**Kick-off memo: water-cooled motor spindle for drilling circuit boards**

Our board-drilling machines carry six spindles each, clamped nose down. Customers now want holes from 0.05 to 2 mm in one set-up, at speeds that our present spindles don't reach. We need a water-cooled motor spindle that changes its own drills. Plan for 1,500 a year, at a works cost of at most 1,500 euros each.

**Fit in the machine**
- The saddle grips a round body of 61.902 to 61.912 mm. Nothing may stand proud of that diameter for the first 125 mm behind the body's front face.
- Behind the saddle the round body may be 85 mm across. Overall length is at most 265 mm.
- All connections are on one side. They, and an M4 point for our cable clip, stay within 75 mm of the axis.
- Mass is at most 3.7 kg, because the lift axis accelerates it at every hole.

**Work**
- Top speed is 300,000 rpm. The existing drive gives three-phase current at 200 V and up to 5,050 Hz.
- Drilling thrust is up to 30 N, and side load at the nose up to 10 N.
- Tools have a 3.175 mm shank. Static grip is at least 1.5 N m.
- Tools are changed at standstill, 1.5 million times in the spindle's life. A tool must stay held if the air fails.

**Supplies**
- Clean, dry air at 0.6 MPa, filtered to 5 micrometres, through 8 mm tube. Each spindle may take 65 L/min, running or standing.
- Switched air at 0.56 MPa for tool release, through 4 mm tube.
- Inhibited water at 15 to 20 °C, 2 L/min at 0.2 MPa, through 3/8 inch tube.
- One cable, which also brings the drive a speed signal and a winding over-temperature signal.

The surroundings are full of fine glass and resin dust. Processes and suppliers are open.

**Design reasoning**

## What 300,000 rpm settles

At 31,416 rad/s a 16 mm shaft has a surface speed of 250 m/s, so its own pull sizes the turning parts. The outside loads are:

- 30 N of drilling thrust, rearwards.
- 10 N across the nose. With 34.6 mm of overhang and 64.5 mm between bearings, the front journal bears 10 × 99.1 / 64.5 = 15 N.
- Tool release, which puts up to about 2,000 N through the shaft at standstill.

| Choice | Taken | Rejected | Why it loses |
|---|---|---|---|
| Bearings | air films | ceramic ball bearings | even a 10 mm shaft gives 10 × 300,000 = 3.0 million mm/min; they run out near 2.5 million |
| Poles | two | four | 60 × 5,050 / 2 = 151,500 rpm |
| Rotor | copper cage in the shaft | magnets | they need a wound fibre sleeve at this speed, which the cost aim doesn't allow |
| Clamp | springs close, air opens | air closes | the tool drops if air fails |
| Release | three 44 mm pistons in line | one piston | for 2,450 N it needs a 74.6 mm bore; with screws round it, about 92 mm against 85 |
| Barrel | stainless steel | aluminium | about 1.1 kg lighter, but the saddle would mark a surface that must stay within 0.010 mm |

## Floating the shaft

The two journals are 16 mm across and 22 mm long. At rest the films are 0.020 mm in front and 0.025 mm at the tail. The tail is hollow for the clamp springs and grows by about 0.0095 mm at top speed, the front by about 0.005 mm, so both films run near 0.015 mm. Each then drags with μU²A/h = 1.9×10⁻⁵ × 250² × 0.0011 / 0.000015, about 90 W.

In rigid bushes I estimate that this rotor would start to whirl near 135,000 rpm. So each journal runs in a light bronze sleeve (16 g) that floats on four O-rings, which supply the damping.

A 29 mm flange takes the thrust. Its faces bear on 392 mm², so 30 N needs only 0.08 MPa on average. Thirty jets feed the side that takes the drilling force, twelve the other. A ground spacer, 0.03 mm thicker than the flange, sets the end float. Some spent air leaves through a 0.5 mm ring gap at the nose and keeps dust out.

## One bore for what must line up

The front bearing is ground to 43.99 mm, the cooling jacket, which also carries the rear sleeve, is turned so that it measures 43.97 mm once anodised, and both share one straight 44 mm bore. The jacket is aluminium and grows by 44 × 23.6×10⁻⁶ = 0.00104 mm per kelvin. An estimated 150 W of motor loss, through 33 cm² of wall at about 1,900 W/m²K, makes it 24 K warmer than the water. With 0.03 mm of play it would bind at 29 K, with the front bearing's 0.01 mm already at 10 K. The 5 K to spare are only 0.005 mm, so the fit's tolerances have yet to be settled with the heat estimate. With this play the jacket may lie 0.015 mm off centre, for which the rear sleeve has 0.1 mm of float on its O-rings. The barrel's wall holds three lengthwise 4 mm drillings for air and water, with at least 1.7 mm of metal round them. Their cross holes are drilled through the far wall, and six brazed plugs close it. The saddle needs a clean outside, so a manifold behind the barrel takes the water and bearing-air tubes and the cable.

The pistons use the same 44 mm. Two pistons of about 53 mm would also fit, but with 44 mm fourteen seals are one size, 41 × 1.5 mm, which helps the cost.

## Motor and heat

The journals and thrust faces drag with roughly 320 W together. A 600 W motor leaves at most about 280 W for the drill; its torque is 600 / 31,416 = 0.019 N m. Water passes round the stator and both sleeves. If all 600 W went into 2 L/min, it would warm by 4.3 K.

## Gripping without air, letting go with 0.56 MPa

Disc springs pull a four-jaw collet into a 1:10 taper with 920 N. If friction is 0.08 on the cone and 0.15 on the shank, grip is 920 / 0.13 × 0.15 × 1.59 mm = 1.7 N m. Twelve packs of four discs are 27 mm long when free, 25.5 mm clamped, 24.9 mm released and 24 mm flat, so release never flattens them.

Three pistons, less two stem areas, give 4,404 mm² × 0.56 = 2,470 N. The return spring and seal drag leave about 2,050 N for discs that need an estimated 1,300 N. Two 44 mm pistons would leave only about 1,270 N. The push rod stands 0.4 to 0.5 mm clear of the turning drawbar, set by shims.

During release the flange rests on the thrust plate at up to 2,050 / 392 = 5 MPa, so the drive must allow it only at zero speed.

## Pieces and processes

At 1,500 a year, turning from bar and tube suits nearly everything. Only the laminations repay a die.

| Pieces | Material | Process and what it asks |
|---|---|---|
| Barrel, 6 passage plugs | stainless 304L | turn, gun-drill, braze, grind; undercuts so that seals pass the cross holes |
| Thrust plate, front bearing, 2 journal sleeves | bronze CuSn12 | turn, micro-drill, grind; short jets for 0.2 mm drills |
| Shaft, thrust spacer, collet, drawbar, spring shim, push rod | stainless 420 | turn, harden, grind; collet slits wire-eroded straight through |
| 10 cage bars, 4 end ring halves | copper CuCr1Zr | saw or bend, stake into dovetails, braze |
| Stator core; winding | electrical steel NO20; copper | stamp and bond; wind in place |
| Cooling jacket, manifold, 3 cylinder rings (one with the clip lug), 3 pistons, rod guide, cap | aluminium 6061-T6 | turn, drill; anodise the jacket, manifold and rings; cut the jacket's threads and rear face after that, so that the bare face earths it on the barrel's web; aluminium saves mass |
| Nose plate | stainless 303 | turn |
| Return spring | spring steel | coil |

Tube fittings, cable gland, disc springs, snap rings, speed sensor, winding thermistor, O-rings and screws are bought.

## Building it

1. Braze the cage into the shaft, harden and grind it, fit springs, drawbar and collet, and balance the whole rotor at speed.
2. Put the sleeves into the front bearing and the jacket, and bond the wound core into the jacket.
3. Draw the jacket into the plugged barrel and screw it to the web.
4. Trap the flange between front bearing, spacer and thrust plate, and slide this cartridge in from the front.
5. Fit sensor, earth and leads, then manifold, push rod, pistons and cap.
6. Fit the elbows, test for leaks and run up.

## Check against the brief

| Target | Verdict |
|---|---|
| Saddle diameter, 125 mm clear | met: ground to 61.902 to 61.912 mm, clear for 141 mm |
| Body 85 mm, length 265 mm | met: 73.5 mm; 235 mm |
| Connections on one side; with clip point, within 75 mm | met for the fittings: elbows reach 65 mm, lug 48 mm; the bends of the cable and release tube, which leave sideways, are to be tested: they have 22 mm and 20 mm of radius, and need elbows if they can't bend so tightly |
| 3.7 kg | met: 3.57 kg; the barrel alone is about 1.6 kg. The cooling jacket is anodised aluminium for this: in bronze it would add 43 cm³ × 6 g/cm³, about 0.26 kg, which gives 3.83 kg |
| 300,000 rpm on the existing drive | to be tested; the field turns at 303,000 rpm, first bending speed is an estimated 345,000 rpm; the stress of its own pull in flange, tail and cage isn't shown and must be worked out before run-up |
| 30 N thrust, 10 N side load | to be tested with the fewer jets that the air limit asks for; estimated capacity 75 N and 20 N with all of them |
| Static grip 1.5 N m | to be tested; 1.7 N m, depends on friction: 0.10 on the cone gives only 1.46 N m, so its lubrication has to be settled |
| Held without air | met: springs clamp |
| Release at 0.56 MPa | to be tested; about 1.6 times the force needed |
| 1.5 million changes | to be tested; estimate 2 million, with little margin |
| Air 65 L/min | **missed at standstill and low speed**: estimates are 58 L/min at top speed, 76 L/min standing. The bearings must have fewer jets, to save at least 11 L/min standing; how many has to be worked out and measured, as it costs load capacity and may bring whirl nearer |
| Water 2 L/min at 0.2 MPa | to be tested; bored passages are at least 3.5 mm; the buyer must say whether the inhibitor suits aluminium beside bronze, brass and steel |
| Speed and temperature signals, one cable | met: nine cores serve motor, earth, speed sensor and thermistor |
| Holes from 0.05 to 2 mm | not shown; runout has to be measured for the finest drill, and the torque of a 2 mm one worked out against 0.019 N m less the air films' drag |
| 3.175 mm shank; 8 mm, 4 mm and 3/8 inch tubes | met |
| Fine dust | to be tested; air blows out round the nose, but the release pistons breathe through open vents; each of the three needs a filter, which isn't in the model yet |
| 1,500 euros | not costed; machining and bought parts must be priced before release; served by the induction rotor, common bore and seal, and turned parts without casting tools |

Weak spots that stay open:

- If the sleeve O-rings come out at their stiffest and least damped, whirl damping is marginal. The first spindle must be run up with a probe on its nose, after limits for the rubber's stiffness and damping are worked out.
- Drawbar and collet can shift in the swollen bores and use up to an estimated 11 of the rear film's 15 micrometres. Runout therefore depends on balancing at speed, and needs checking again after some tool changes. How much shift the film bears must be calculated, and the guides of drawbar and collet changed to suit.

## Too thirsty at rest

The model that follows still has all its jets. Settling their number holds up release, for the sake of the machine's air supply.

design.py (build123d, millimetres) builds the pieces and their assembly, and ends with product, the parts list, where each made piece names the folder of its shop programs. Its other words: bodies: what moves as one, the first standing still; joins: how the copies of a body hold; joints: a tree, each at 0 in the pose drawn; after: joints that move first; holds_by: the pair that keeps a setting, or hand, or load; stops: copies that meet at the end of a range; followers: pushed along until they touch; springs: their two ends; order: each copy with the way it comes from, and how far; show: about six seconds of the product at work; stands: false if it is held, hung or bolted down; mounted: what a wall, door or bench holds; comes_out: pulls right out; part_of: the larger machine; in_place: wound, tied or threaded where it sits; yearly: how many are made in a year; spec: the ratings, loads, sizes and flows of such a product; harnesses: wires and cables with their ends, holds and runs, cut to length. Part 1 of 2:

FILE: design.py
"""Water-cooled, air-bearing motor spindle for drilling circuit boards, with an air-released collet."""
from math import atan2, cos, degrees, radians, sin, tan

from build123d import *


# Round pieces are built along z, nose first. A size ending in _Z is measured from the barrel's front face,
# and angles from the bearing air port.
FIT = 0.04  # running and slip fits, taken off the shaft
PILOT_FIT = 0.01  # ground lands that line the bearings up
JACKET_FIT = 0.03  # measured over the anodising: the aluminium jacket grows more than the barrel, and may run 29 K warmer before it binds
ROTOR_FIT = 0.004  # what slides in the shaft is ground to its measured bore, so that the rotor keeps its balance
COATED_FIT = 0.08  # running fits on anodised faces
ROOT_FILLET = 0.5
EDGE, LEAD_IN = 0.3, 0.8  # chamfers: on edges, and where a seal enters
PITCH = {2: 0.4, 2.5: 0.45, 3: 0.5, 4: 0.7, 5: 0.8, 9.73: 0.907, 12: 1.5}
TAP_DRILL = {2: 1.6, 2.5: 2.05, 3: 2.5, 4: 3.3, 5: 4.2, 9.73: 8.8, 12: 10.5}
CLEARANCE = {2: 2.4, 2.5: 2.9, 3: 3.4, 4: 4.5}
COUNTERBORE = {2: 4.2, 2.5: 5, 4: 7.5}
HEAD = {2: (3.8, 1.5), 2.5: (4.5, 2), 3: (5.5, 2.5), 4: (7, 3)}  # ISO 4762: head, key

# O-rings, squeezed 20% where they stand still, 17% on the stems and 13% on the pistons
CORD, SEAL_W, SEAL_LAND = 1.5, 2, 1
SPIGOT_L = SEAL_W + 2 * SEAL_LAND
BORE_SEAL, SEAL_ROOT, PISTON_SEAL_ROOT = 41, 41.6, 41.4
STEM_SEAL, STEM_SEAL_ROOT = 9.5, 12.4
PORT_SEAL, PORT_CORD, PORT_SEAT, PORT_SEAT_DEPTH = 5, 1, 7, 0.8

# Barrel
BARREL_D, BARREL_L, BARREL_CHAMFER = 61.91, 141.7, 2  # ground to 61.902 to 61.912 for the machine's saddle
BORE, RECESS = 44, 1.5  # one bore for bearings, jacket and spigots
WEB_Z, WEB_T, WEB_BORE = 108.5, 5, 30
DUCT_D, DUCT_R, CROSS_D = 4, 26.5, 3.8  # air and water drillings in the wall
UNDERCUT_D, UNDERCUT_W, UNDERCUT_RAMP = 44.8, 6.2, 1.1  # O-rings pass the cross holes clear of their edges
PLUG_D, PLUG_L, PLUG_SUNK = 5, 7, 0.1
EARTH_ANGLE, TAG_T, TAG_D, TAG_OUT, TAG_H = 90, 0.5, 6, 4.5, 9
CRIMP_D, CRIMP_L = 2.4, 4
WASHER_BORE, WASHER_D, WASHER_T = 3.1, 6.2, 0.8  # DIN 127 B M3

# Nose
PLATE_D, PLATE_Z = 56, -3.5
PLATE_SCREW_R, PLATE_SCREW_SUNK = 24.5, 3
COVER_D, COVER_T, COVER_BORE = 31, 3, 11
COVER_SCREW_R, COVER_SCREW_ANGLE, COVER_SCREW_SUNK = 12, 135, 2.1

# Journal sleeves. Each floats on four O-rings, which damp the shaft's half-speed whirl as long as
# the sleeve is light (16 g), and which part its rooms for air, water and air
JOURNAL, SLEEVE_D, SLEEVE_L, SLEEVE_FLOAT = 16, 19, 22, 0.1
JET_D, JET_ROWS, JET_ANGLES = 0.2, (-6.75, 6.75), range(15, 360, 30)  # places are from the sleeve's middle
DAMPERS, DAMPER_W, DAMPER_ROOT = (-9.28, -4.22, 4.22, 9.28), 1.85, 21.5  # squeezed 17%
AIR_ROOM_D, AIR_ROOM_W, WATER_ROOM_D, WATER_ROOM_W = 25.6, 1.6, 22.6, 5
SEAT_GROOVES = [*[(DAMPER_ROOT, z, DAMPER_W) for z in DAMPERS], *[(AIR_ROOM_D, z, AIR_ROOM_W) for z in JET_ROWS], (WATER_ROOM_D, 0, WATER_ROOM_W)]
SEAT_D, SEAT_HALF, SEAT_MOUTH, LIP_BORE = SLEEVE_D + 2 * SLEEVE_FLOAT, SLEEVE_L / 2 + SLEEVE_FLOAT, 13.4, 17
CLIP_BORE, CLIP_GROOVE, CLIP_GROOVE_W, CLIP_T, CLIP_W, CLIP_GAP = 20, 20.6, 1.1, 1, 1.75, 4  # snap ring SB 20
LINK_R, LINK_ANGLE, LINK_THREAD, LINK_PLUG_L, LINK_FEED_D, LINK_FEED_AT = 13, 150, 2.5, 3, 1.8, 8.5  # the drilling that joins the air rooms
WATER_HOLE, WATER_HOLE_Y = 3.5, 9.3

# Thrust bearing and front bearing
THRUST_Z, THRUST_BORE, SPACER_T, SPACER_BORE, END_FLOAT = 9, 18.5, 2.5, 30, 0.03
FRONT_Z, FRONT_LIP, FLARE_L = THRUST_Z + SPACER_T, 3, 2
FRONT_SEAT = FRONT_LIP + SEAT_HALF
FRONT_L = FRONT_SEAT + SEAT_MOUTH
FRONT_LANDS = (FRONT_SEAT - UNDERCUT_W / 2 - SPIGOT_L, FRONT_L - SPIGOT_L - EDGE)  # each with an O-ring; before them lie air and water
JET_R, THRUST_JETS = 11.6, [a for a in range(0, 360, 10) if a % 60]  # in the face that takes the drilling force
FEED_D, THRUST_FEED = 1.2, 1.8  # drillings behind the thrust jets, and their depth under the face
EXHAUST_D, VENT_ANGLES = 2.7, (0, 120, 240)
RELIEF_D, RELIEF_AT, RELIEF_LEAN = 1.2, 1.3, 70
CARTRIDGE_SCREW_R, CARTRIDGE_SCREW_SUNK = 17.5, 14

# Motor, and the jacket, whose closed end carries the rear sleeve
CORE_D, CORE_BORE, CORE_L, CORE_Z = 36, 16.6, 20, 47.5
SLOTS, SLOT_IN, SLOT_OUT, TOOTH, SLOT_MOUTH, SLOT_FILLET = 12, 19.6, 29.2, 2.2, 1.2, 0.6
OVERHANG, OVERHANG_BORE, OVERHANG_D = 6.5, 19.2, 31  # the winding's ends stand 1.6 or more clear of shaft and jacket
JACKET_Z, JACKET_BORE, JACKET_DEPTH, REAR_LIP = 39.5, 34.5, 38.5, 1
JACKET_L, REAR_SEAT = WEB_Z - JACKET_Z, JACKET_DEPTH + REAR_LIP + SEAT_HALF
JACKET_LANDS = (1, REAR_SEAT + UNDERCUT_W / 2, REAR_SEAT + 1.5 * UNDERCUT_W + SPIGOT_L)  # between them lie water and air
WATER_ROOT, WATER_AT, WATER_W, WATER_FLAT_L = 40, 6, 26, 21
MOTOR_SCREW_R, LEAD_HOLE, LEAD_NOTCH, LEAD_R, LEAD_ANGLES = 18, 4.5, 6, 15.8, (60, 300)
THERMISTOR, LEAD_ROOT_R = (2.5, 3, 1.5), 14.4
SENSOR, SENSOR_R, SENSOR_SCREW_R, SENSOR_LEADS = (5.8, 8, 3), 11.4, 12.5, 3
SLEEVE_ZS = (FRONT_Z + FRONT_SEAT, JACKET_Z + REAR_SEAT)
SENSOR_Z = SLEEVE_ZS[1] + SEAT_MOUTH

# Shaft, collet and drawbar
NOSE_D, NOSE_Z, NOSE_CHAMFER = 10, -9, 1
NOSE_FLATS, NOSE_FLATS_L = 9, 4.5  # a spanner holds the shaft while the collet is turned
SHANK, PIN_L, PIN_OUT, PIN_TIP = 3.175, 20, 5, 2  # 1/8 inch tool shank
SHAFT_D, TAIL_D = 15.96, 15.95  # the hollow tail swells more, so that both films are 0.015 at top speed
SHAFT_L, NECK_Z, FLANGE_D, FLANGE_FILLET = 114.5, 0.5, 29, 1.2
FLANGE_AT, FLANGE_T = THRUST_Z + END_FLOAT / 2 - NOSE_Z, SPACER_T - END_FLOAT
MARK_L, MARK_FLATS = 4, 15  # flats that the speed sensor counts
CAGE_ROOT, END_RING_W, DOVETAIL_ANGLE = 14, 7.2, 60  # the end rings' grooves, at the root
DOVETAIL = (JOURNAL - CAGE_ROOT) / 2 / tan(radians(DOVETAIL_ANGLE))
BARS, BAR_ROOT, BAR_CUTTER = 10, 13.4, 1.5
BAR_LEAN = 180 // BARS
BAR_ANGLES = range(BAR_LEAN, 360, 2 * BAR_LEAN)
BAR_FLOOR, BAR_ASIDE = BAR_ROOT / 2 * cos(radians(BAR_LEAN)), BAR_ROOT / 2 * sin(radians(BAR_LEAN)) + BAR_CUTTER / 2
CAGE_AT, END_RINGS = CORE_Z - NOSE_Z, (DOVETAIL - END_RING_W, CORE_L - DOVETAIL)
TAIL_AT = CAGE_AT + CORE_L + END_RING_W / 2
TAPER_D, TAPER_L, COLLET_D, COLLET_L, COLLET_TAP = 6.1, 7, 5.4, 28, 7  # taper 1:10, with light jaws
JAW_D, JAW_BORE, JAW_L, MOUTH_D, MOUTH_L = 4.6, 3.3, 18, 3.6, 0.4
SLIT_W, SLIT_L, SLIT_EYE = 0.3, 11.5, 1  # the jaws' necks are short and end in round eyes, to bear their own pull at top speed
JAW_GRIP = 0.01  # released, the jaws keep a tool from dropping until the machine draws it with about 1 N
CONE_D, CONE_END_D = TAPER_D - JAW_GRIP, COLLET_D - JAW_GRIP  # a shank spreads the jaws' cone to the shaft's taper, so that it seats flush
COLLET_KEY, COLLET_KEY_AT, COLLET_KEY_L = 2.5, 17.5, 2.5  # a hexagon key, put in through the jaws, tightens the collet to 0.6 N m
EMPTY_TRAVEL = 0.25  # without a tool the collet stops on the floor of its room, and the drawbar short of the push rod
COLLET_ROOM = COLLET_L + EMPTY_TRAVEL
DRAW_THREAD, DRAW_PITCH, DRAW_THREAD_L, DRAW_RELIEF_D, DRAW_RELIEF_W = 4, 0.5, 6, 3.3, 1.3
DRAW_HEX, DRAW_HEX_L, SHAFT_HEX, SHAFT_HEX_L = 4.05, 7, 4.2, 3.5  # keys the drawbar to the shaft
DRAWBAR_BORE, DRAW_HEAD_L, SPRING_BORE = 5.2, 4, 10.2
DRAWBAR_D, DRAW_HEAD_D = DRAWBAR_BORE - ROTOR_FIT, SPRING_BORE - ROTOR_FIT
DISC_D, DISC_BORE, DISC_T, NESTED, PACKS = 10, 5.215, 0.5, 4, 12  # DIN 2093 A10; the honed bores close by 0.015 on release
SPRING_SEAT_Z, SPRING_SHIM_T = 69.75, 1.5  # the shim is ground to suit each stack, 0.4 to 3.1, for a pull of 920 N
STACK_Z, STACK_L = SPRING_SEAT_Z + SPRING_SHIM_T, 25.5  # 27 when free
DRAWBAR_Z = NOSE_Z + COLLET_L - DRAW_THREAD_L
DRAWBAR_L = STACK_Z + STACK_L + DRAW_HEAD_L - DRAWBAR_Z

# Manifold
REAR_D, MANIFOLD_L, COLLAR_D, COLLAR_L, MANIFOLD_CHAMFER = 73.5, 38, 64, 1.5, 4
MANIFOLD_BORE = 39
MANIFOLD_SCREW_R, MANIFOLD_SCREW_ANGLES, MANIFOLD_SCREW_SUNK = 27, (76, 120, 240, 284), 10
G18, GLAND_THREAD, PORT_DEPTH, STUD_L = 9.73, 12, 8.5, 6  # ISO 228 G1/8 ports, M12 x 1.5 gland
SEAT_R, PORT_STEP = REAR_D / 2 - 1, 27
PORTS = {  # angle, place along the axis, thread, spot face
    "exhaust": (-2 * PORT_STEP, 158, G18, 16),
    "water in": (-PORT_STEP, 161, G18, 19),
    "air": (0, 164.5, G18, 16),
    "water out": (PORT_STEP, 161, G18, 19),
    "cable": (2 * PORT_STEP, 158, GLAND_THREAD, 19),
}
DUCTS = {  # where each drilling opens into the barrel's bore
    "water in": [SLEEVE_ZS[0], JACKET_Z + WATER_AT + UNDERCUT_W / 2],
    "air": [SLEEVE_ZS[0] - UNDERCUT_W - SPIGOT_L, SLEEVE_ZS[1] + UNDERCUT_W + SPIGOT_L],
    "water out": SLEEVE_ZS,
}
UNDERCUT_ZS = sorted({z for openings in DUCTS.values() for z in openings})

# Release cylinder
STAGES, RING_L, CYLINDER_Z = 3, 12, BARREL_L + MANIFOLD_L
LUG_ANGLE, LUG_L, LUG_HOLE_IN, LUG_FILLET = 40, 31, 5, 10
CAP_Z, CAP_L, CAP_CHAMFER = CYLINDER_Z + STAGES * RING_L, 10, 1.5
RELEASE_THREAD, RELEASE_AT, RELEASE_SEAT_R = 5, 5.2, REAR_D / 2 - 0.5  # M5 port
FLOOR_T, PISTON_T, STEM_D, AIR_WAY = 2, 4, 10, 3
PAD_D, PAD_H, VENT_D, VENT_AT, RING_VENT_ANGLE = 14, 1, 1.7, 1.65, 180
TIE_R, TIE_SUNK = 31, 4.5
ROD_GAP, COLLET_STROKE = 0.4, 0.6  # the gap is set up to 0.1 wider, never closer, which would overwork the discs
STROKE = ROD_GAP + COLLET_STROKE
STEM_L = SPIGOT_L + FLOOR_T + STROKE
ROD_D, ROD_HEAD_D, ROD_HEAD_L, ROD_PEG_D, ROD_PEG_L = 8, 15, 3, 4, 5
ROD_SHIM_D, ROD_SHIM_T = 8, 0.5  # DIN 988 rings, 0.1 to 1 in all, set the rod's gap
ROD_Z = DRAWBAR_Z + DRAWBAR_L + ROD_GAP
ROD_L = CYLINDER_Z - SPIGOT_L - ROD_SHIM_T - ROD_Z
RETURN_D, RETURN_WIRE, RETURN_L, RETURN_FREE = 16, 2.5, 22, 31  # 290 N, three times the seals' drag
RETURN_Z = ROD_Z + ROD_L - ROD_HEAD_L - RETURN_L
GUIDE_D, GUIDE_BEARING_L, GUIDE_POCKET, GUIDE_FLANGE = 21, 12, 17, 3
GUIDE_L = GUIDE_BEARING_L + RETURN_L + ROD_HEAD_L + ROD_SHIM_T

# Bought fittings; heights are over their seats. Their sealing rings, grab rings and ferrules are left out
TUBE, ORIFICE, SWIVEL_D, SWIVEL_L = 8, 5.6, 8, 4
AIR_HEX, AIR_HEX_H, AIR_KNEE, AIR_AXIS = 12, 4, 12, 17.5
AIR_BODY, AIR_BODY_FROM, AIR_BODY_TO, AIR_REACH, AIR_COLLAR, AIR_INSERT = 15, 8, 23, 25.5, 13, 18.5
WATER_HEX, WATER_HEX_H, WATER_NECK, WATER_NECK_H, WATER_KNEE, WATER_AXIS = 16, 6, 15, 11, 13, 21.5
NUT_HEX, NUT_FROM, NUT_TO, NUT_THREAD, NUT_LIP = 14, 14.5, 22.5, 12, 2
STUB_D, STUB_BORE, STUB_FROM, STUB_L = 9.53, 7.94, 9, 19  # 3/8 x 5/16 inch tube
SMALL_TUBE, SMALL_HEX, SMALL_HEX_H, SMALL_H, SMALL_REACH, SMALL_STUD_L = 4, 10, 9, 14.5, 16.7, 4
BLANK_STEM, BLANK_TAB_L, BLANK_RIB = 17, 13, 1.5
AIR_BLANK_OUT, WATER_BLANK_OUT, SMALL_BLANK_OUT = 1, 6, 8
GLAND_HEX, GLAND_HEX_H, GLAND_NECK, GLAND_NUT, GLAND_H, GLAND_SEAL, CABLE_D = 14, 3, 11, 13, 14, 8.5, 6.5

UPWARD = (Align.CENTER, Align.CENTER, Align.MIN)
ROLL = 50
AXIS = Plane((0, 0, REAR_D / 2), x_dir=(0, 0, 1), z_dir=(1, 0, 0)).location * Rot(0, 0, ROLL)
ROTOR_ANGLE = 90
ROTOR = AXIS * Rot(0, 0, ROTOR_ANGLE)


def axial(z, r=0, angle=0):
    """A place whose z runs with the spindle's axis."""
    return Rot(0, 0, angle) * Pos(r, 0, z)


def radial(z, r=0, angle=0):
    """A place whose z points away from the axis, and whose x points to the rear."""
    return axial(z, r, angle) * Rot(0, 90, 180)


def port(name):
    angle, z = PORTS[name][:2]
    return radial(z, SEAT_R, angle)


def circle(r, angles):
    return [(r * cos(radians(a)), r * sin(radians(a))) for a in angles]


PLATE_SCREWS = circle(PLATE_SCREW_R, range(60, 360, 120))
COVER_SCREWS = circle(COVER_SCREW_R, range(COVER_SCREW_ANGLE, 360, 180))
CARTRIDGE_SCREWS = circle(CARTRIDGE_SCREW_R, range(60, 360, 120))
MOTOR_SCREWS = circle(MOTOR_SCREW_R, range(0, 360, 120))
EARTH_SCREW = circle(MOTOR_SCREW_R, [EARTH_ANGLE])
MANIFOLD_SCREWS = circle(MANIFOLD_SCREW_R, MANIFOLD_SCREW_ANGLES)
TIE_SCREWS = circle(TIE_R, range(45, 360, 90))
DUCT_MOUTHS = circle(DUCT_R, [PORTS[name][0] for name in DUCTS])
VENTS = circle(SPACER_BORE / 2, VENT_ANGLES)
RELIEFS = [axial(RELIEF_AT, LIP_BORE / 2, a) * Rot(0, RELIEF_LEAN, 0) for a in VENT_ANGLES]
RELIEF_L = (SPACER_BORE - LIP_BORE) / 2 / sin(radians(RELIEF_LEAN))
LINK = circle(LINK_R, [LINK_ANGLE])
LEAD_HOLES = circle(LEAD_R, LEAD_ANGLES)
LUG_HOLE = (Rot(0, 0, LUG_ANGLE) * Pos(REAR_D / 2 - LUG_HOLE_IN, LUG_L - LUG_HOLE_IN)).position


def boss(d, z0, z1, mode=Mode.ADD):
    with Locations((0, 0, (z0 + z1) / 2)):
        Cylinder(d / 2, abs(z1 - z0), mode=mode)


def bore(d, z0, z1):
    boss(d, z0, z1, Mode.SUBTRACT)


def band(d0, d1, z, width, mode=Mode.ADD):
    with BuildSketch(Plane.XY.offset(z)) as face:
        Circle(d1 / 2)
        Circle(d0 / 2, mode=Mode.SUBTRACT)
    extrude(face.sketch, width, mode=mode)


def groove(d0, d1, z, width):
    band(d0, d1, z, width, Mode.SUBTRACT)


def turned(corners, mode=Mode.ADD):
    """A ring whose section has these corners (diameter, z)."""
    with BuildSketch(Plane.XZ) as section:
        Polygon(*[(d / 2, z) for d, z in corners], align=None)
    revolve(section.sketch, Axis.Z, mode=mode)


def two_flats(across, z, length):
    with BuildSketch(Plane.XY.offset(z)) as cuts:
        with PolarLocations(across, 2):
            Rectangle(across, across)
    extrude(cuts.sketch, length, mode=Mode.SUBTRACT)


def hex_socket(across, z, length):
    with BuildSketch(Plane.XY.offset(z)) as socket:
        RegularPolygon(across / 2, 6, major_radius=False)
    extrude(socket.sketch, length, mode=Mode.SUBTRACT)


def drilled(d, mouth, floor):
    """A blind hole downward, ending in the drill's point."""
    bore(d, floor, mouth)
    with Locations((0, 0, floor)):
        Cone(0, d / 2, d / 2 / tan(radians(59)), align=(Align.CENTER, Align.CENTER, Align.MAX), mode=Mode.SUBTRACT)


def tapped(d, z, depth):
    """A blind thread from z (downward if depth is negative), drilled three pitches deeper."""
    bore(d, z, z + depth)
    bore(TAP_DRILL[d], z, z + depth + 3 * PITCH[d] * depth / abs(depth))


def hexagon(flats, z0, z1, turn=0):
    with BuildPart() as nut:
        boss(1.14 * flats, z0, z1)
        chamfer(nut.edges().filter_by(GeomType.CIRCLE), 0.06 * flats)
        with BuildSketch(Plane.XY.offset(z0)):
            RegularPolygon(flats / 2, 6, major_radius=False, rotation=turn)
        extrude(amount=z1 - z0, mode=Mode.INTERSECT)
    return nut.part


def rim(d, *heights):
    """The round edges of that diameter about the axis, at those heights."""
    return [e for e in edges().filter_by(GeomType.CIRCLE) for z in heights
            if abs(2 * e.radius - d) < 1e-3 and (e.arc_center - Vector(0, 0, z)).length < 1e-3]


def sleeve_seat(middle, feed):
    """The bore in which a journal sleeve floats, between a lip and a snap ring. Air comes in at feed from its middle."""
    mouth = middle + SEAT_MOUTH
    bore(LIP_BORE, 0, mouth)
    bore(SEAT_D, middle - SEAT_HALF, mouth)
    bore(CLIP_BORE, middle + SEAT_HALF, mouth)
    bore(CLIP_GROOVE, middle + SEAT_HALF, middle + SEAT_HALF + CLIP_GROOVE_W)
    for d, z, width in SEAT_GROOVES:
        bore(d, middle + z - width / 2, middle + z + width / 2)
    with Locations(*LINK):
        bore(TAP_DRILL[LINK_THREAD], middle - LINK_FEED_AT, mouth)
        bore(LINK_THREAD, mouth - LINK_TAP, mouth)
    with Locations(radial(middle + feed, 0, LINK_ANGLE)):
        drilled(LINK_FEED_D, BORE / 2, LINK_R - EDGE)


def thrust_jets(face, feed, angles):
    with Locations(*[radial(feed, 0, a) for a in angles]):
        drilled(FEED_D, BORE / 2, JET_R - JET_D)
    with Locations(*circle(JET_R, angles)):
        bore(JET_D, face, feed)


# Thread depths
PLATE_TAP, COVER_TAP, CARTRIDGE_TAP, MOTOR_TAP, SENSOR_TAP, LINK_TAP = 7, 4, 5, 8, 3.6, 3.7
MANIFOLD_TAP, TIE_TAP, RELEASE_TAP = 8.5, 10, 6


def make_barrel():
    with BuildPart() as barrel:
        boss(BARREL_D, 0, BARREL_L)
        bore(PLATE_D, 0, RECESS)
        bore(BORE, RECESS, WEB_Z)
        bore(WEB_BORE, WEB_Z, WEB_Z + WEB_T)
        bore(BORE, WEB_Z + WEB_T, BARREL_L)
        chamfer(rim(BARREL_D, 0), BARREL_CHAMFER)
        chamfer(rim(BORE, RECESS, BARREL_L), LEAD_IN)
        chamfer(rim(BARREL_D, BARREL_L), EDGE)
        for z in UNDERCUT_ZS:
            z0, z1 = z - UNDERCUT_W / 2, z + UNDERCUT_W / 2
            turned([(BORE, z0), (UNDERCUT_D, z0 + UNDERCUT_RAMP), (UNDERCUT_D, z1 - UNDERCUT_RAMP), (BORE, z1)], Mode.SUBTRACT)
        for name, openings in DUCTS.items():
            angle = PORTS[name][0]
            with Locations(axial(0, DUCT_R, angle)):
                bore(DUCT_D, openings[0] - DUCT_D, BARREL_L)
            with Locations(*[radial(z, 0, angle) for z in openings]):  # drilled through the far wall, which is thick enough for a plug
                bore(CROSS_D, -BARREL_D / 2, DUCT_R)
                bore(PLUG_D, -BARREL_D / 2, PLUG_SUNK + PLUG_L - BARREL_D / 2)
        with Locations(*LEAD_HOLES):
            bore(LEAD_NOTCH, WEB_Z, WEB_Z + WEB_T)
        with Locations(*PLATE_SCREWS):
            tapped(2.5, RECESS, PLATE_TAP)
        with Locations(*MOTOR_SCREWS):
            bore(CLEARANCE[3], WEB_Z, WEB_Z + WEB_T)
        with Locations(*EARTH_SCREW):
            bore(3, WEB_Z, WEB_Z + WEB_T)
        with Locations(*MANIFOLD_SCREWS):
            tapped(4, BARREL_L, -MANIFOLD_TAP)
    return barrel.part


def make_passage_plug():
    with BuildPart() as plug:
        boss(PLUG_D - FIT, 0, PLUG_L)
        chamfer(rim(PLUG_D - FIT, 0), EDGE)
    return plug.part


def make_thrust_plate():
    flange, face = RECESS - PLATE_Z, THRUST_Z - PLATE_Z
    with BuildPart() as plate:
        boss(PLATE_D - 0.2, 0, flange)
        boss(BORE - PILOT_FIT, flange, flange + SPIGOT_L)
        boss(SEAL_ROOT, flange, face)
        groove(SEAL_ROOT, BORE, flange + SEAL_LAND, SEAL_W)
        bore(COVER_D, 0, COVER_T)
        bore(LIP_BORE, 0, face)
        chamfer(rim(PLATE_D - 0.2, 0), 0.5)
        chamfer(rim(LIP_BORE, face), (THRUST_BORE - LIP_BORE) / 2)
        thrust_jets(face, face - THRUST_FEED, JET_ANGLES)
        with Locations(*PLATE_SCREWS):
            bore(CLEARANCE[2.5], 0, flange)
            bore(COUNTERBORE[2.5], 0, PLATE_SCREW_SUNK)
        with Locations(*COVER_SCREWS):
            tapped(2, COVER_T, COVER_TAP)
        with Locations(*CARTRIDGE_SCREWS):
            tapped(2, face, -CARTRIDGE_TAP)
    return plate.part


def make_nose_plate():
    with BuildPart() as plate:
        band(COVER_BORE, COVER_D - 0.1, 0, COVER_T)
        chamfer(rim(COVER_D - 0.1, 0) + rim(COVER_BORE, 0), EDGE)
        with Locations(*COVER_SCREWS):
            bore(CLEARANCE[2], 0, COVER_T)
            bore(COUNTERBORE[2], 0, COVER_SCREW_SUNK)
    return plate.part


def make_thrust_spacer():
    with BuildPart() as spacer:
        band(SPACER_BORE, SEAL_ROOT, 0, SPACER_T)
        with Locations(*CARTRIDGE_SCREWS):
            Hole(CLEARANCE[2] / 2)
    return spacer.part


def make_front_bearing():
    with BuildPart() as bearing:
        boss(SEAL_ROOT, 0, FRONT_L)  # the air chamber lies round this
        boss(BORE - PILOT_FIT, FRONT_LANDS[0], FRONT_L)
        chamfer(rim(BORE - PILOT_FIT, FRONT_L), EDGE)
        for z in FRONT_LANDS:
            groove(SEAL_ROOT, BORE, z + SEAL_LAND, SEAL_W)
        sleeve_seat(FRONT_SEAT, -LINK_FEED_AT)
        Cone(THRUST_BORE / 2, LIP_BORE / 2, FLARE_L, align=UPWARD, mode=Mode.SUBTRACT)
        thrust_jets(0, THRUST_FEED, THRUST_JETS)
        with Locations(*[Pos(0, y) * radial(FRONT_SEAT) for y in (-WATER_HOLE_Y, WATER_HOLE_Y)]):  # aimed round the sleeve's far side
            bore(WATER_HOLE, 0, BORE / 2)
        with Locations(*VENTS):  # spent air from the flange's rim
            Hole(EXHAUST_D / 2)
        with Locations(*RELIEFS):  # and from its root
            bore(RELIEF_D, 0, RELIEF_L)
        with Locations(*[(x, y, FRONT_L) for x, y in CARTRIDGE_SCREWS]):
            CounterBoreHole(CLEARANCE[2] / 2, COUNTERBORE[2] / 2, CARTRIDGE_SCREW_SUNK)
    return bearing.part


def make_journal_sleeve():
    end, nose = SLEEVE_L / 2, SLEEVE_D - 2 * EDGE
    with BuildPart() as sleeve:
        turned([(JOURNAL, -end), (nose, -end), (SLEEVE_D, LEAD_IN - end), (SLEEVE_D, end - LEAD_IN), (nose, end), (JOURNAL, end)])
        with Locations(*[radial(z, 0, a) for z in JET_ROWS for a in JET_ANGLES]):
            bore(JET_D, JOURNAL / 4, SLEEVE_D)
    return sleeve.part


def make_cooling_jacket():
    floor = SENSOR_Z - JACKET_Z
    with BuildPart() as jacket:
        boss(BORE - JACKET_FIT, 0, JACKET_L)
        bore(JACKET_BORE, 0, JACKET_DEPTH)
        bore(CORE_D, 0, CORE_Z + CORE_L - JACKET_Z)
        bore(WEB_BORE, floor, JACKET_L)
        chamfer(rim(CORE_D, 0) + rim(BORE - JACKET_FIT, 0), EDGE)
        chamfer(rim(BORE - JACKET_FIT, JACKET_L), LEAD_IN)  # clears the corner at the barrel's web
        for z in JACKET_LANDS:
            groove(SEAL_ROOT, BORE, z + SEAL_LAND, SEAL_W)
        groove(SEAL_ROOT, BORE, JACKET_LANDS[1] + SPIGOT_L, UNDERCUT_W)  # air chamber
        groove(WATER_ROOT, BORE, WATER_AT, WATER_W)
        sleeve_seat(REAR_SEAT, LINK_FEED_AT)
        with Locations((-WATER_ROOT / 2, 0, WATER_AT + WATER_W)):  # opposite the ports, the water goes on to the sleeve
            Box(BORE, BORE, WATER_FLAT_L, align=(Align.MAX, Align.CENTER, Align.MIN), mode=Mode.SUBTRACT)
        with Locations(radial(REAR_SEAT, 0, 180), radial(REAR_SEAT, 0, PORTS["water out"][0])):
            bore(WATER_HOLE, 0, BORE / 2)
        with Locations(*LEAD_HOLES):  # for leads and spent air
            bore(LEAD_HOLE, JACKET_DEPTH - LEAD_IN, floor)
            bore(LEAD_NOTCH, floor, JACKET_L)
        with Locations(*MOTOR_SCREWS):
            tapped(3, JACKET_L, -MOTOR_TAP)  # cut after anodising, like the end face, which earths the jacket on the barrel's web
        with Locations((SENSOR_SCREW_R, 0)):
            tapped(2, floor, -SENSOR_TAP)
    return jacket.part


def stator_slots():
    with BuildSketch() as slots:
        Circle(SLOT_OUT / 2)
        Circle(SLOT_IN / 2, mode=Mode.SUBTRACT)
        with PolarLocations(CORE_D / 3, SLOTS, 180 / SLOTS):
            Rectangle(CORE_D / 4, TOOTH, mode=Mode.SUBTRACT)
        fillet([v for v in slots.vertices() if abs(v.Y) > 0.1], SLOT_FILLET)
    return slots.sketch


def make_stator_core():
    with BuildPart() as core:
        with BuildSketch():
            Circle((CORE_D - FIT) / 2)
            Circle(CORE_BORE / 2, mode=Mode.SUBTRACT)
            add(stator_slots(), mode=Mode.SUBTRACT)
            with PolarLocations(SLOT_IN / 2, SLOTS):
                Rectangle(4, SLOT_MOUTH, mode=Mode.SUBTRACT)
        extrude(amount=CORE_L)
    return core.part


def make_winding():
    # Three phases of enamelled wire, insulated from the core, as one body
    with BuildPart() as winding:
        for z in (-OVERHANG, CORE_L):
            band(OVERHANG_BORE, OVERHANG_D, z, OVERHANG)
        fillet(winding.edges().group_by(Axis.Z)[0] + winding.edges().group_by(Axis.Z)[-1], 1)
        extrude(stator_slots(), CORE_L)
    return winding.part


def bar_slot():
    """A dovetail, left by two cuts that lean apart."""
    with BuildPart() as slot:
        with BuildSketch(*[Plane(radial(CORE_L / 2, BAR_FLOOR, side * BAR_LEAN) * Pos(0, side * BAR_ASIDE)) for side in (-1, 1)]):
            SlotCenterToCenter(CORE_L, BAR_CUTTER)
        extrude(amount=JOURNAL / 2 - BAR_FLOOR)
    return slot.part


def ring_groove(z):
    return [(CAGE_ROOT, z), (JOURNAL, z + DOVETAIL), (JOURNAL, z + END_RING_W - DOVETAIL), (CAGE_ROOT, z + END_RING_W)]


def make_shaft():
    slot = bar_slot()
    with BuildPart() as shaft:
        boss(NOSE_D, 0, FLANGE_AT)
        boss(SHAFT_D, NECK_Z - NOSE_Z, TAIL_AT)
        boss(TAIL_D, TAIL_AT, SHAFT_L)
        boss(FLANGE_D, FLANGE_AT, FLANGE_AT + FLANGE_T)
        chamfer(rim(NOSE_D, 0) + rim(SHAFT_D, NECK_Z - NOSE_Z), NOSE_CHAMFER)
        chamfer(rim(TAIL_D, SHAFT_L), EDGE)
        fillet(rim(NOSE_D, NECK_Z - NOSE_Z) + rim(SHAFT_D, FLANGE_AT, FLANGE_AT + FLANGE_T), FLANGE_FILLET)
        Cone(TAPER_D / 2, COLLET_D / 2, TAPER_L, align=UPWARD, mode=Mode.SUBTRACT)
        bore(COLLET_D, TAPER_L, COLLET_ROOM)
        hex_socket(SHAFT_HEX, COLLET_ROOM, SHAFT_HEX_L)
        bore(DRAWBAR_BORE, COLLET_ROOM + SHAFT_HEX_L, SHAFT_L)
        bore(SPRING_BORE, SPRING_SEAT_Z - NOSE_Z, SHAFT_L)
        for z in END_RINGS:
            turned(ring_groove(CAGE_AT + z), Mode.SUBTRACT)
        with Locations((0, 0, CAGE_AT)), PolarLocations(0, BARS, BAR_LEAN):
            add(slot, mode=Mode.SUBTRACT)
        two_flats(NOSE_FLATS, 0, NOSE_FLATS_L)
        two_flats(MARK_FLATS, SHAFT_L, -MARK_L)
    return shaft.part


# The cage's copper is staked into the shaft's dovetails, which hold it at speed; it is then brazed, aged and ground flush.
def make_cage_bar():
    with BuildPart() as bar:
        add(bar_slot())
        for z in END_RINGS:
            turned([(0, z), *ring_groove(z), (0, z + END_RING_W)], Mode.SUBTRACT)
        boss(TAIL_D, 0, CORE_L, Mode.INTERSECT)
    return bar.part


def make_end_ring_half():
    with BuildPart() as half:
        turned(ring_groove(0))
        boss(TAIL_D, 0, END_RING_W, Mode.INTERSECT)
        split(bisect_by=Plane.YZ)
    return half.part


def make_collet():
    with BuildPart() as collet:
        Cone(CONE_D / 2, CONE_END_D / 2, TAPER_L, align=UPWARD)
        boss(JAW_D, TAPER_L, JAW_L)
        boss(COLLET_D - ROTOR_FIT, JAW_L, COLLET_L)
        chamfer(rim(COLLET_D - ROTOR_FIT, COLLET_L), EDGE / 2)
        bore(SHANK - JAW_GRIP, 0, TAPER_L)
        Cone(MOUTH_D / 2, (SHANK - JAW_GRIP) / 2, MOUTH_L, align=UPWARD, mode=Mode.SUBTRACT)
        bore(JAW_BORE, TAPER_L, COLLET_KEY_AT)
        hex_socket(COLLET_KEY, 0, COLLET_L)
        bore(DRAW_THREAD - DRAW_PITCH, COLLET_KEY_AT + COLLET_KEY_L, COLLET_L)
        bore(DRAW_THREAD, COLLET_L - COLLET_TAP, COLLET_L)
        with BuildSketch():
            Rectangle(NOSE_D, SLIT_W)
            Rectangle(SLIT_W, NOSE_D)
        extrude(amount=SLIT_L, mode=Mode.SUBTRACT)
        with Locations(radial(SLIT_L), radial(SLIT_L, 0, 90)):
            bore(SLIT_EYE, -JAW_D, JAW_D)
    return collet.part


def make_drawbar():
    with BuildPart() as bar:
        boss(DRAW_THREAD, 0, DRAW_THREAD_L)
        with BuildSketch(Plane.XY.offset(DRAW_THREAD_L)):
            RegularPolygon(DRAW_HEX / 2, 6, major_radius=False)
        extrude(amount=DRAW_HEX_L)
        boss(DRAWBAR_D, DRAW_THREAD_L + DRAW_HEX_L, DRAWBAR_L)
        boss(DRAW_HEAD_D, DRAWBAR_L - DRAW_HEAD_L, DRAWBAR_L)
        groove(DRAW_RELIEF_D, DRAWBAR_D, DRAW_THREAD_L - DRAW_RELIEF_W, DRAW_RELIEF_W)
        chamfer(rim(DRAW_THREAD, 0) + rim(DRAW_HEAD_D, DRAWBAR_L), 0.4)
    return bar.part


def make_spring_shim():
    with BuildPart() as shim:
        band(DISC_BORE, DISC_D, 0, SPRING_SHIM_T)
        chamfer(rim(DISC_D, 0), EDGE)
    return shim.part


def make_manifold():
    with BuildPart() as manifold:
        boss(BORE - FIT, -SPIGOT_L, 0)
        groove(SEAL_ROOT, BORE, SEAL_LAND - SPIGOT_L, SEAL_W)  # water from a leaking port seal runs outward
        boss(COLLAR_D, 0, COLLAR_L)
        boss(REAR_D, COLLAR_L, MANIFOLD_L)
        bore(MANIFOLD_BORE, -SPIGOT_L, MANIFOLD_L)
        bore(BORE, MANIFOLD_L - SPIGOT_L - GUIDE_FLANGE, MANIFOLD_L)
        chamfer(rim(REAR_D, COLLAR_L), MANIFOLD_CHAMFER)
        chamfer(rim(BORE - FIT, -SPIGOT_L) + rim(COLLAR_D, 0) + rim(REAR_D, MANIFOLD_L), EDGE)
        chamfer(rim(BORE, MANIFOLD_L), LEAD_IN)
        for name, (angle, z, thread, spot) in PORTS.items():
            with Locations(radial(z - BARREL_L, 0, angle)):
                bore(spot, SEAT_R, REAR_D)
                tapped(thread, SEAT_R, -PORT_DEPTH)
                if name not in DUCTS:
                    bore(TAP_DRILL[thread], MANIFOLD_BORE / 4, SEAT_R)
            if name in DUCTS:
                with Locations(axial(0, DUCT_R, angle)):
                    bore(DUCT_D, 0, z - BARREL_L)
                    bore(PORT_SEAT, 0, PORT_SEAT_DEPTH)
        with Locations(*[(x, y, MANIFOLD_L) for x, y in MANIFOLD_SCREWS]):
            CounterBoreHole(CLEARANCE[4] / 2, COUNTERBORE[4] / 2, MANIFOLD_SCREW_SUNK)
        with Locations(*TIE_SCREWS):
            tapped(4, MANIFOLD_L, -TIE_TAP)
    return manifold.part


def make_rod_guide():
    with BuildPart() as guide:
        boss(GUIDE_D, 0, GUIDE_L - GUIDE_FLANGE)
        boss(BORE - COATED_FIT, GUIDE_L - GUIDE_FLANGE, GUIDE_L - COATED_FIT)
        bore(ROD_D, 0, GUIDE_L)
        bore(GUIDE_POCKET, GUIDE_BEARING_L, GUIDE_L)
        chamfer(rim(GUIDE_D, 0), LEAD_IN)
    return guide.part


def make_push_rod():
    with BuildPart() as rod:
        boss(ROD_D - COATED_FIT, 0, ROD_L)
        boss(ROD_HEAD_D, ROD_L - ROD_HEAD_L, ROD_L)
        boss(ROD_PEG_D - COATED_FIT, ROD_L, ROD_L + ROD_PEG_L)  # carries the shims; the return spring keeps it in the front piston
        chamfer(rim(ROD_D - COATED_FIT, 0), LEAD_IN)
        chamfer(rim(ROD_HEAD_D, ROD_L) + rim(ROD_PEG_D - COATED_FIT, ROD_L + ROD_PEG_L), EDGE)
        fillet(rim(ROD_D - COATED_FIT, ROD_L - ROD_HEAD_L), ROOT_FILLET)
    return rod.part


def make_return_spring():
    # The room that the coils take
    with BuildPart() as spring:
        band(RETURN_D - 2 * RETURN_WIRE, RETURN_D, 0, RETURN_L)
    return spring.part


def make_cylinder_ring(lug=False):
    with BuildPart() as ring:
        with BuildSketch():
            Circle(REAR_D / 2)
            if lug:
                Rectangle(REAR_D / 2, LUG_L, LUG_ANGLE, align=Align.MIN)
                fillet(vertices().sort_by(Axis.X)[0], LUG_FILLET)
        extrude(amount=RING_L)
        chamfer(ring.edges().filter_by(Plane.XY), EDGE)
        boss(BORE - FIT, -SPIGOT_L, 0)
        groove(SEAL_ROOT, BORE, SEAL_LAND - SPIGOT_L, SEAL_W)
        bore(BORE, FLOOR_T, RING_L)
        bore(STEM_D, -SPIGOT_L, FLOOR_T)
        bore(STEM_SEAL_ROOT, -SEAL_W, 0)
        chamfer(rim(BORE, RING_L), LEAD_IN)
        chamfer(rim(BORE - FIT, -SPIGOT_L), EDGE)
        with Locations(radial(VENT_AT, 0, RING_VENT_ANGLE)):  # vents the piston's front side
            drilled(VENT_D, REAR_D, BORE / 2 - VENT_D)
        with Locations(*TIE_SCREWS):
            Hole(CLEARANCE[4] / 2)
    return ring.part


def make_lug_ring():
    """The first cylinder ring, with a block that takes the machine's cable clip on an M4 screw."""
    with BuildPart() as ring:
        add(make_cylinder_ring(lug=True))
        with Locations(LUG_HOLE):
            Hole(4 / 2)
    return ring.part


def make_piston(front=False):
    with BuildPart() as piston:
        boss(STEM_D - COATED_FIT, 0, STEM_L)
        boss(BORE - COATED_FIT, STEM_L, STEM_L + PISTON_T)
        boss(PAD_D, RING_L - PAD_H, RING_L)
        groove(PISTON_SEAL_ROOT, BORE, STEM_L + SEAL_LAND, SEAL_W)
        chamfer(rim(STEM_D - COATED_FIT, 0), LEAD_IN)
        with Locations((0, 0, RING_L)):  # lets air out from under the next stem
            Box(BORE, AIR_WAY, 2 * PAD_H, mode=Mode.SUBTRACT)
        if front:
            bore(ROD_PEG_D, 0, ROD_PEG_L + ROD_SHIM_T)
        else:
            Hole(AIR_WAY / 2)  # passes air on to the piston before it
    return piston.part


def make_front_piston():
    return make_piston(front=True)


def make_cap():
    with BuildPart() as cap:
        boss(REAR_D, 0, CAP_L)
        boss(BORE - FIT, -SPIGOT_L, 0)
        groove(SEAL_ROOT, BORE, SEAL_LAND - SPIGOT_L, SEAL_W)
        chamfer(rim(REAR_D, CAP_L), CAP_CHAMFER)
        chamfer(rim(REAR_D, 0) + rim(BORE - FIT, -SPIGOT_L), EDGE)
        bore(AIR_WAY, -SPIGOT_L, RELEASE_AT)
        with Locations(radial(RELEASE_AT, RELEASE_SEAT_R)):
            Box(REAR_D, REAR_D, 1, align=UPWARD, mode=Mode.SUBTRACT)
            bore(RELEASE_THREAD, 0, -RELEASE_TAP)
            drilled(TAP_DRILL[RELEASE_THREAD], 0, -RELEASE_SEAT_R - AIR_WAY)
        with Locations(*[(x, y, CAP_L) for x, y in TIE_SCREWS]):
            CounterBoreHole(CLEARANCE[4] / 2, COUNTERBORE[4] / 2, TIE_SUNK)
    return cap.part


# Bought parts
def make_screw(d, length):
    head, key = HEAD[d]
    with BuildPart() as screw:
        boss(head, 0, d)
        boss(d, -length, 0)
        chamfer(rim(head, d) + rim(d, -length), 0.1 * d)
        hex_socket(key, d, -0.55 * d)
    return screw.part


def make_set_screw(d, length):
    with BuildPart() as screw:
        boss(d, -length, 0)
        chamfer(rim(d, -length), EDGE)
        hex_socket(d / 2, 0, -0.4 * length)
    return screw.part


def make_snap_ring():
    with BuildPart() as ring:
        band(CLIP_GROOVE - 2 * CLIP_W, CLIP_GROOVE, 0, CLIP_T)
        with Locations((CLIP_BORE / 2, 0)):
            Box(CLIP_BORE, CLIP_GAP, CLIP_T, align=UPWARD, mode=Mode.SUBTRACT)
    return ring.part


def make_rod_shim():
    with BuildPart() as shim:
        band(ROD_PEG_D, ROD_SHIM_D, 0, ROD_SHIM_T)
    return shim.part


def make_o_ring(inside, cord):
    with BuildPart() as ring:
        Torus((inside + cord) / 2, cord / 2)
    return ring.part


def make_disc_spring_stack():
    # Packs of nested discs, facing each other in turn, as one body
    pack, metal, inner, outer = STACK_L / PACKS, NESTED * DISC_T, DISC_BORE / 2, DISC_D / 2
    cone, land = pack - metal, 0.2
    with BuildPart() as stack:
        with BuildSketch(Plane.XZ):
            with Locations((inner, 0)):
                Rectangle(outer - inner, STACK_L, align=Align.MIN)
            for k in range(PACKS + 1):
                mouth, tip = (outer, inner + land) if k % 2 else (inner, outer - land)
                Polygon((mouth, k * pack - cone), (mouth, k * pack + cone), (tip, k * pack), align=None, mode=Mode.SUBTRACT)
        revolve(axis=Axis.Z)
    return stack.part


def make_tool_pin():
    with BuildPart() as pin:
        boss(SHANK, PIN_OUT - 1.5, PIN_L)
        chamfer(rim(SHANK, PIN_OUT - 1.5, PIN_L), 0.5)
        boss(PIN_TIP, 0, PIN_OUT)
    return pin.part


def make_speed_sensor():
    with BuildPart() as sensor:
        Box(*SENSOR, align=UPWARD)
        with Locations((SENSOR_SCREW_R - SENSOR_R, 0)):
            Hole(CLEARANCE[2] / 2)
    return sensor.part


def make_thermistor():
    with BuildPart() as thermistor:
        Box(*THERMISTOR, align=UPWARD)
    return thermistor.part


def make_earth_tag():
    with BuildPart() as tag:
        with BuildSketch(Plane.YZ):
            Rectangle(TAG_OUT, TAG_T, align=(Align.MAX, Align.MIN))
            with Locations((-TAG_OUT, 0)):
                Rectangle(TAG_T, TAG_H, align=(Align.CENTER, Align.MIN))
        extrude(amount=TAG_D / 4, both=True)
        with Locations((0, -TAG_OUT)):  # the barrel, crimped shut on its wire
            boss(CRIMP_D, TAG_H - CRIMP_L, TAG_H)
        boss(TAG_D, 0, TAG_T)
        Hole(3.2 / 2)
    return tag.part


def make_lock_washer():
    with BuildPart() as washer:
        band(WASHER_BORE, WASHER_D, 0, WASHER_T)  # pressed flat, without its split
    return washer.part


def arm(height, out=0):
    """A place on an elbow's tube axis."""
    return Pos(out, 0, height) * Rot(0, 90, 0)


def make_elbow_stud(flats, hex_h, neck, neck_h, turn):
    with BuildPart() as stud:
        add(hexagon(flats, 0, hex_h, turn))
        boss(neck, 1, neck_h)
        boss(G18, -STUD_L, 0)
        boss(SWIVEL_D, 0, neck_h + SWIVEL_L)
        Hole(ORIFICE / 2)
    return stud.part


def knee(d, foot, height, reach, mode=Mode.ADD):
    boss(d, foot, height, mode)
    with Locations((0, 0, height)):
        Sphere(d / 2, mode=mode)
    with Locations(arm(height)):
        boss(d, 0, reach, mode)


def make_air_elbow_body():
    with BuildPart() as body:
        with Locations(arm(AIR_AXIS)):
            boss(AIR_BODY, AIR_BODY_FROM, AIR_BODY_TO)
        fillet(body.edges().filter_by(GeomType.CIRCLE), 1)
        knee(AIR_KNEE, AIR_HEX_H, AIR_AXIS, AIR_BODY_FROM)
        knee(ORIFICE, 0, AIR_AXIS, AIR_REACH, Mode.SUBTRACT)
        bore(SWIVEL_D, 0, AIR_HEX_H + SWIVEL_L)
        with Locations(arm(AIR_AXIS)):
            bore(TUBE, AIR_REACH - AIR_INSERT, AIR_REACH)  # push-in 8
            bore(TUBE + 2, AIR_REACH - 6, AIR_REACH)
    return body.part


def make_release_collar(tube, d):
    with BuildPart() as collar:
        boss(d, -1.4, 0)
        boss(tube + 2, -6, 0)
        chamfer(rim(d, 0), EDGE)
        Hole(tube / 2)
    return collar.part


def make_water_elbow_body():
    with BuildPart() as body:
        knee(WATER_KNEE, WATER_NECK_H, WATER_AXIS, STUB_FROM)
        flats = hexagon(WATER_KNEE + 0.2, 1, NUT_FROM - 2.5, 30)
        with Locations(arm(WATER_AXIS)):
            add(flats)
            boss(NUT_THREAD, STUB_FROM, NUT_TO - NUT_LIP)
            bore(STUB_D, STUB_FROM, NUT_TO)
        knee(ORIFICE, 0, WATER_AXIS, NUT_TO, Mode.SUBTRACT)
        bore(SWIVEL_D, 0, WATER_NECK_H + SWIVEL_L)
    return body.part


def make_water_elbow_nut():
    with BuildPart() as nut:
        add(hexagon(NUT_HEX, 0, NUT_TO - NUT_FROM, 30))
        bore(NUT_THREAD, 0, NUT_TO - NUT_FROM - NUT_LIP)
        Hole(STUB_D / 2)
    return nut.part


def make_tube_stub():
    with BuildPart() as stub:
        band(STUB_BORE, STUB_D, 0, STUB_L)
    return stub.part


def make_release_fitting():
    with BuildPart() as body:
        add(hexagon(SMALL_HEX, 0, SMALL_HEX_H, 30))
        boss(SMALL_HEX - 0.2, 1, SMALL_H)
        boss(RELEASE_THREAD, -SMALL_STUD_L, 0)
        chamfer(rim(SMALL_HEX - 0.2, SMALL_H), 0.6)
        Hole(2.5 / 2)
        bore(SMALL_TUBE, 2, SMALL_H)  # push-in 4
        bore(SMALL_TUBE + 2, SMALL_REACH - 6, SMALL_H)
    return body.part


def make_shipping_plug(tube, width):
    with BuildPart() as plug:
        boss(tube, -BLANK_STEM, 0)
        boss(width, 0, BLANK_RIB)
        chamfer(rim(tube, -BLANK_STEM), 0.5)
        with BuildSketch(Plane.XY.offset(BLANK_RIB)):  # finger tab
            RectangleRounded(2.5, width - 1.5, 0.8)
        extrude(amount=BLANK_TAB_L - 2 * BLANK_RIB)
        with BuildSketch(Plane.XY.offset(BLANK_TAB_L)):
            RectangleRounded(4, width, 1)
        extrude(amount=-BLANK_RIB)
    return plug.part


def make_gland_body():
    with BuildPart() as body:
        add(hexagon(GLAND_HEX, 0, GLAND_HEX_H))
        boss(GLAND_THREAD, -STUD_L, 0)
        boss(GLAND_NECK, 0, GLAND_H - 3)
        Hole(CABLE_D / 2 + 0.4)
        bore(GLAND_SEAL, GLAND_HEX_H, GLAND_H)
    return body.part


def make_gland_nut():
    with BuildPart() as nut:
        boss(GLAND_NUT - 0.2, GLAND_HEX_H + 2, GLAND_H)
        fillet(rim(GLAND_NUT - 0.2, GLAND_H), 1.8)
        add(hexagon(GLAND_NUT, GLAND_HEX_H + 1.5, GLAND_H - 3))
        bore(GLAND_NECK, 0, GLAND_H - 3)
        Hole(GLAND_SEAL / 2)
    return nut.part


def make_gland_seal():
    with BuildPart() as seal:
        band(CABLE_D, GLAND_SEAL, GLAND_HEX_H, GLAND_H - 1)
    return seal.part


def screws(places, z, turn=0):
    return [AXIS * Pos(x, y, z) * Rot(turn, 0, 0) for x, y in places]

RING_ZS = [CYLINDER_Z + k * RING_L for k in range(STAGES)]
BARREL_LAND_ZS = [RECESS, *[FRONT_Z + z for z in FRONT_LANDS], *[JACKET_Z + z for z in JACKET_LANDS]]
PLUG_SEATS = [radial(z, BARREL_D / 2 - PLUG_SUNK - PLUG_L, PORTS[name][0] + 180) for name in DUCTS for z in DUCTS[name]]
AIR_PORTS, WATER_PORTS, CABLE_PORT = [port("air"), port("exhaust")], [port("water in"), port("water out")], port("cable")
EARTH_POINT, WINDING_END_Z = axial(WEB_Z + WEB_T, MOTOR_SCREW_R, EARTH_ANGLE), CORE_Z + CORE_L + OVERHANG
RELEASE_PORT = radial(CAP_Z + RELEASE_AT, RELEASE_SEAT_R)

if __name__ == "__main__":
    plug, sleeve, ring, piston = make_passage_plug(), make_journal_sleeve(), make_cylinder_ring(), make_piston()
    bar, half = make_cage_bar(), make_end_ring_half()
    damper, snap_ring, link_plug = make_o_ring(SLEEVE_D, CORD), make_snap_ring(), make_set_screw(LINK_THREAD, LINK_PLUG_L)
    bore_seal, stem_seal, port_seal = make_o_ring(BORE_SEAL, CORD), make_o_ring(STEM_SEAL, CORD), make_o_ring(PORT_SEAL, PORT_CORD)
    air_stud = make_elbow_stud(AIR_HEX, AIR_HEX_H, AIR_HEX - 1, AIR_HEX_H, 0)
    water_stud = make_elbow_stud(WATER_HEX, WATER_HEX_H, WATER_NECK, WATER_NECK_H, 0)
    air_body, air_collar = make_air_elbow_body(), make_release_collar(TUBE, AIR_COLLAR)
    water_body, water_nut, stub, blank = make_water_elbow_body(), make_water_elbow_nut(), make_tube_stub(), make_shipping_plug(TUBE, 10.5)
    assembly = Compound(children=[
        AXIS * make_barrel(),  # Barrel-1
        *[AXIS * seat * plug for seat in PLUG_SEATS],  # Passage plug
        AXIS * axial(PLATE_Z) * make_thrust_plate(),  # Thrust plate-1
        AXIS * axial(PLATE_Z) * make_nose_plate(),  # Nose plate-1
        AXIS * axial(THRUST_Z) * make_thrust_spacer(),  # Thrust spacer-1
        AXIS * axial(FRONT_Z) * make_front_bearing(),  # Front bearing-1
        AXIS * axial(JACKET_Z) * make_cooling_jacket(),  # Cooling jacket-1
        *[AXIS * axial(z) * sleeve for z in SLEEVE_ZS],  # Journal sleeve
        *[AXIS * axial(z + at) * damper for z in SLEEVE_ZS for at in DAMPERS],  # Sleeve O-ring
        *[AXIS * axial(z + SEAT_HALF) * snap_ring for z in SLEEVE_ZS],  # Snap ring
        *[AXIS * axial(z + SEAT_MOUTH, LINK_R, LINK_ANGLE) * link_plug for z in SLEEVE_ZS],  # Air way plug
        AXIS * axial(CORE_Z) * make_stator_core(),  # Stator core-1
        AXIS * axial(CORE_Z) * make_winding(),  # Winding-1
        AXIS * axial(WINDING_END_Z, LEAD_ROOT_R, LEAD_ANGLES[1]) * make_thermistor(),  # Thermistor-1
        AXIS * axial(SENSOR_Z, SENSOR_R) * make_speed_sensor(),  # Speed sensor-1
        AXIS * EARTH_POINT * make_earth_tag(),  # Earth tag-1
        AXIS * EARTH_POINT * axial(TAG_T) * make_lock_washer(),  # Lock washer-1
        ROTOR * axial(NOSE_Z) * make_shaft(),  # Shaft-1
        *[ROTOR * axial(CORE_Z, 0, a) * bar for a in BAR_ANGLES],  # Cage bar
        *[ROTOR * axial(CORE_Z + z, 0, a) * half for z in END_RINGS for a in (0, 180)],  # End ring half
        ROTOR * axial(NOSE_Z) * make_collet(),  # Collet-1
        ROTOR * axial(NOSE_Z - PIN_OUT) * make_tool_pin(),  # Tool pin-1
        ROTOR * axial(DRAWBAR_Z) * make_drawbar(),  # Drawbar-1
        ROTOR * axial(SPRING_SEAT_Z) * make_spring_shim(),  # Spring shim-1
        ROTOR * axial(STACK_Z) * make_disc_spring_stack(),  # Disc spring stack-1
        AXIS * axial(BARREL_L) * make_manifold(),  # Manifold-1
        AXIS * axial(RETURN_Z - GUIDE_BEARING_L) * make_rod_guide(),  # Rod guide-1
        AXIS * axial(RETURN_Z) * make_return_spring(),  # Return spring-1
        AXIS * axial(ROD_Z) * make_push_rod(),  # Push rod-1
        AXIS * axial(ROD_Z + ROD_L) * make_rod_shim(),  # Rod shim-1
        AXIS * axial(CYLINDER_Z) * make_lug_ring(),  # Lug ring-1
        *[AXIS * axial(z) * ring for z in RING_ZS[1:]],  # Cylinder ring
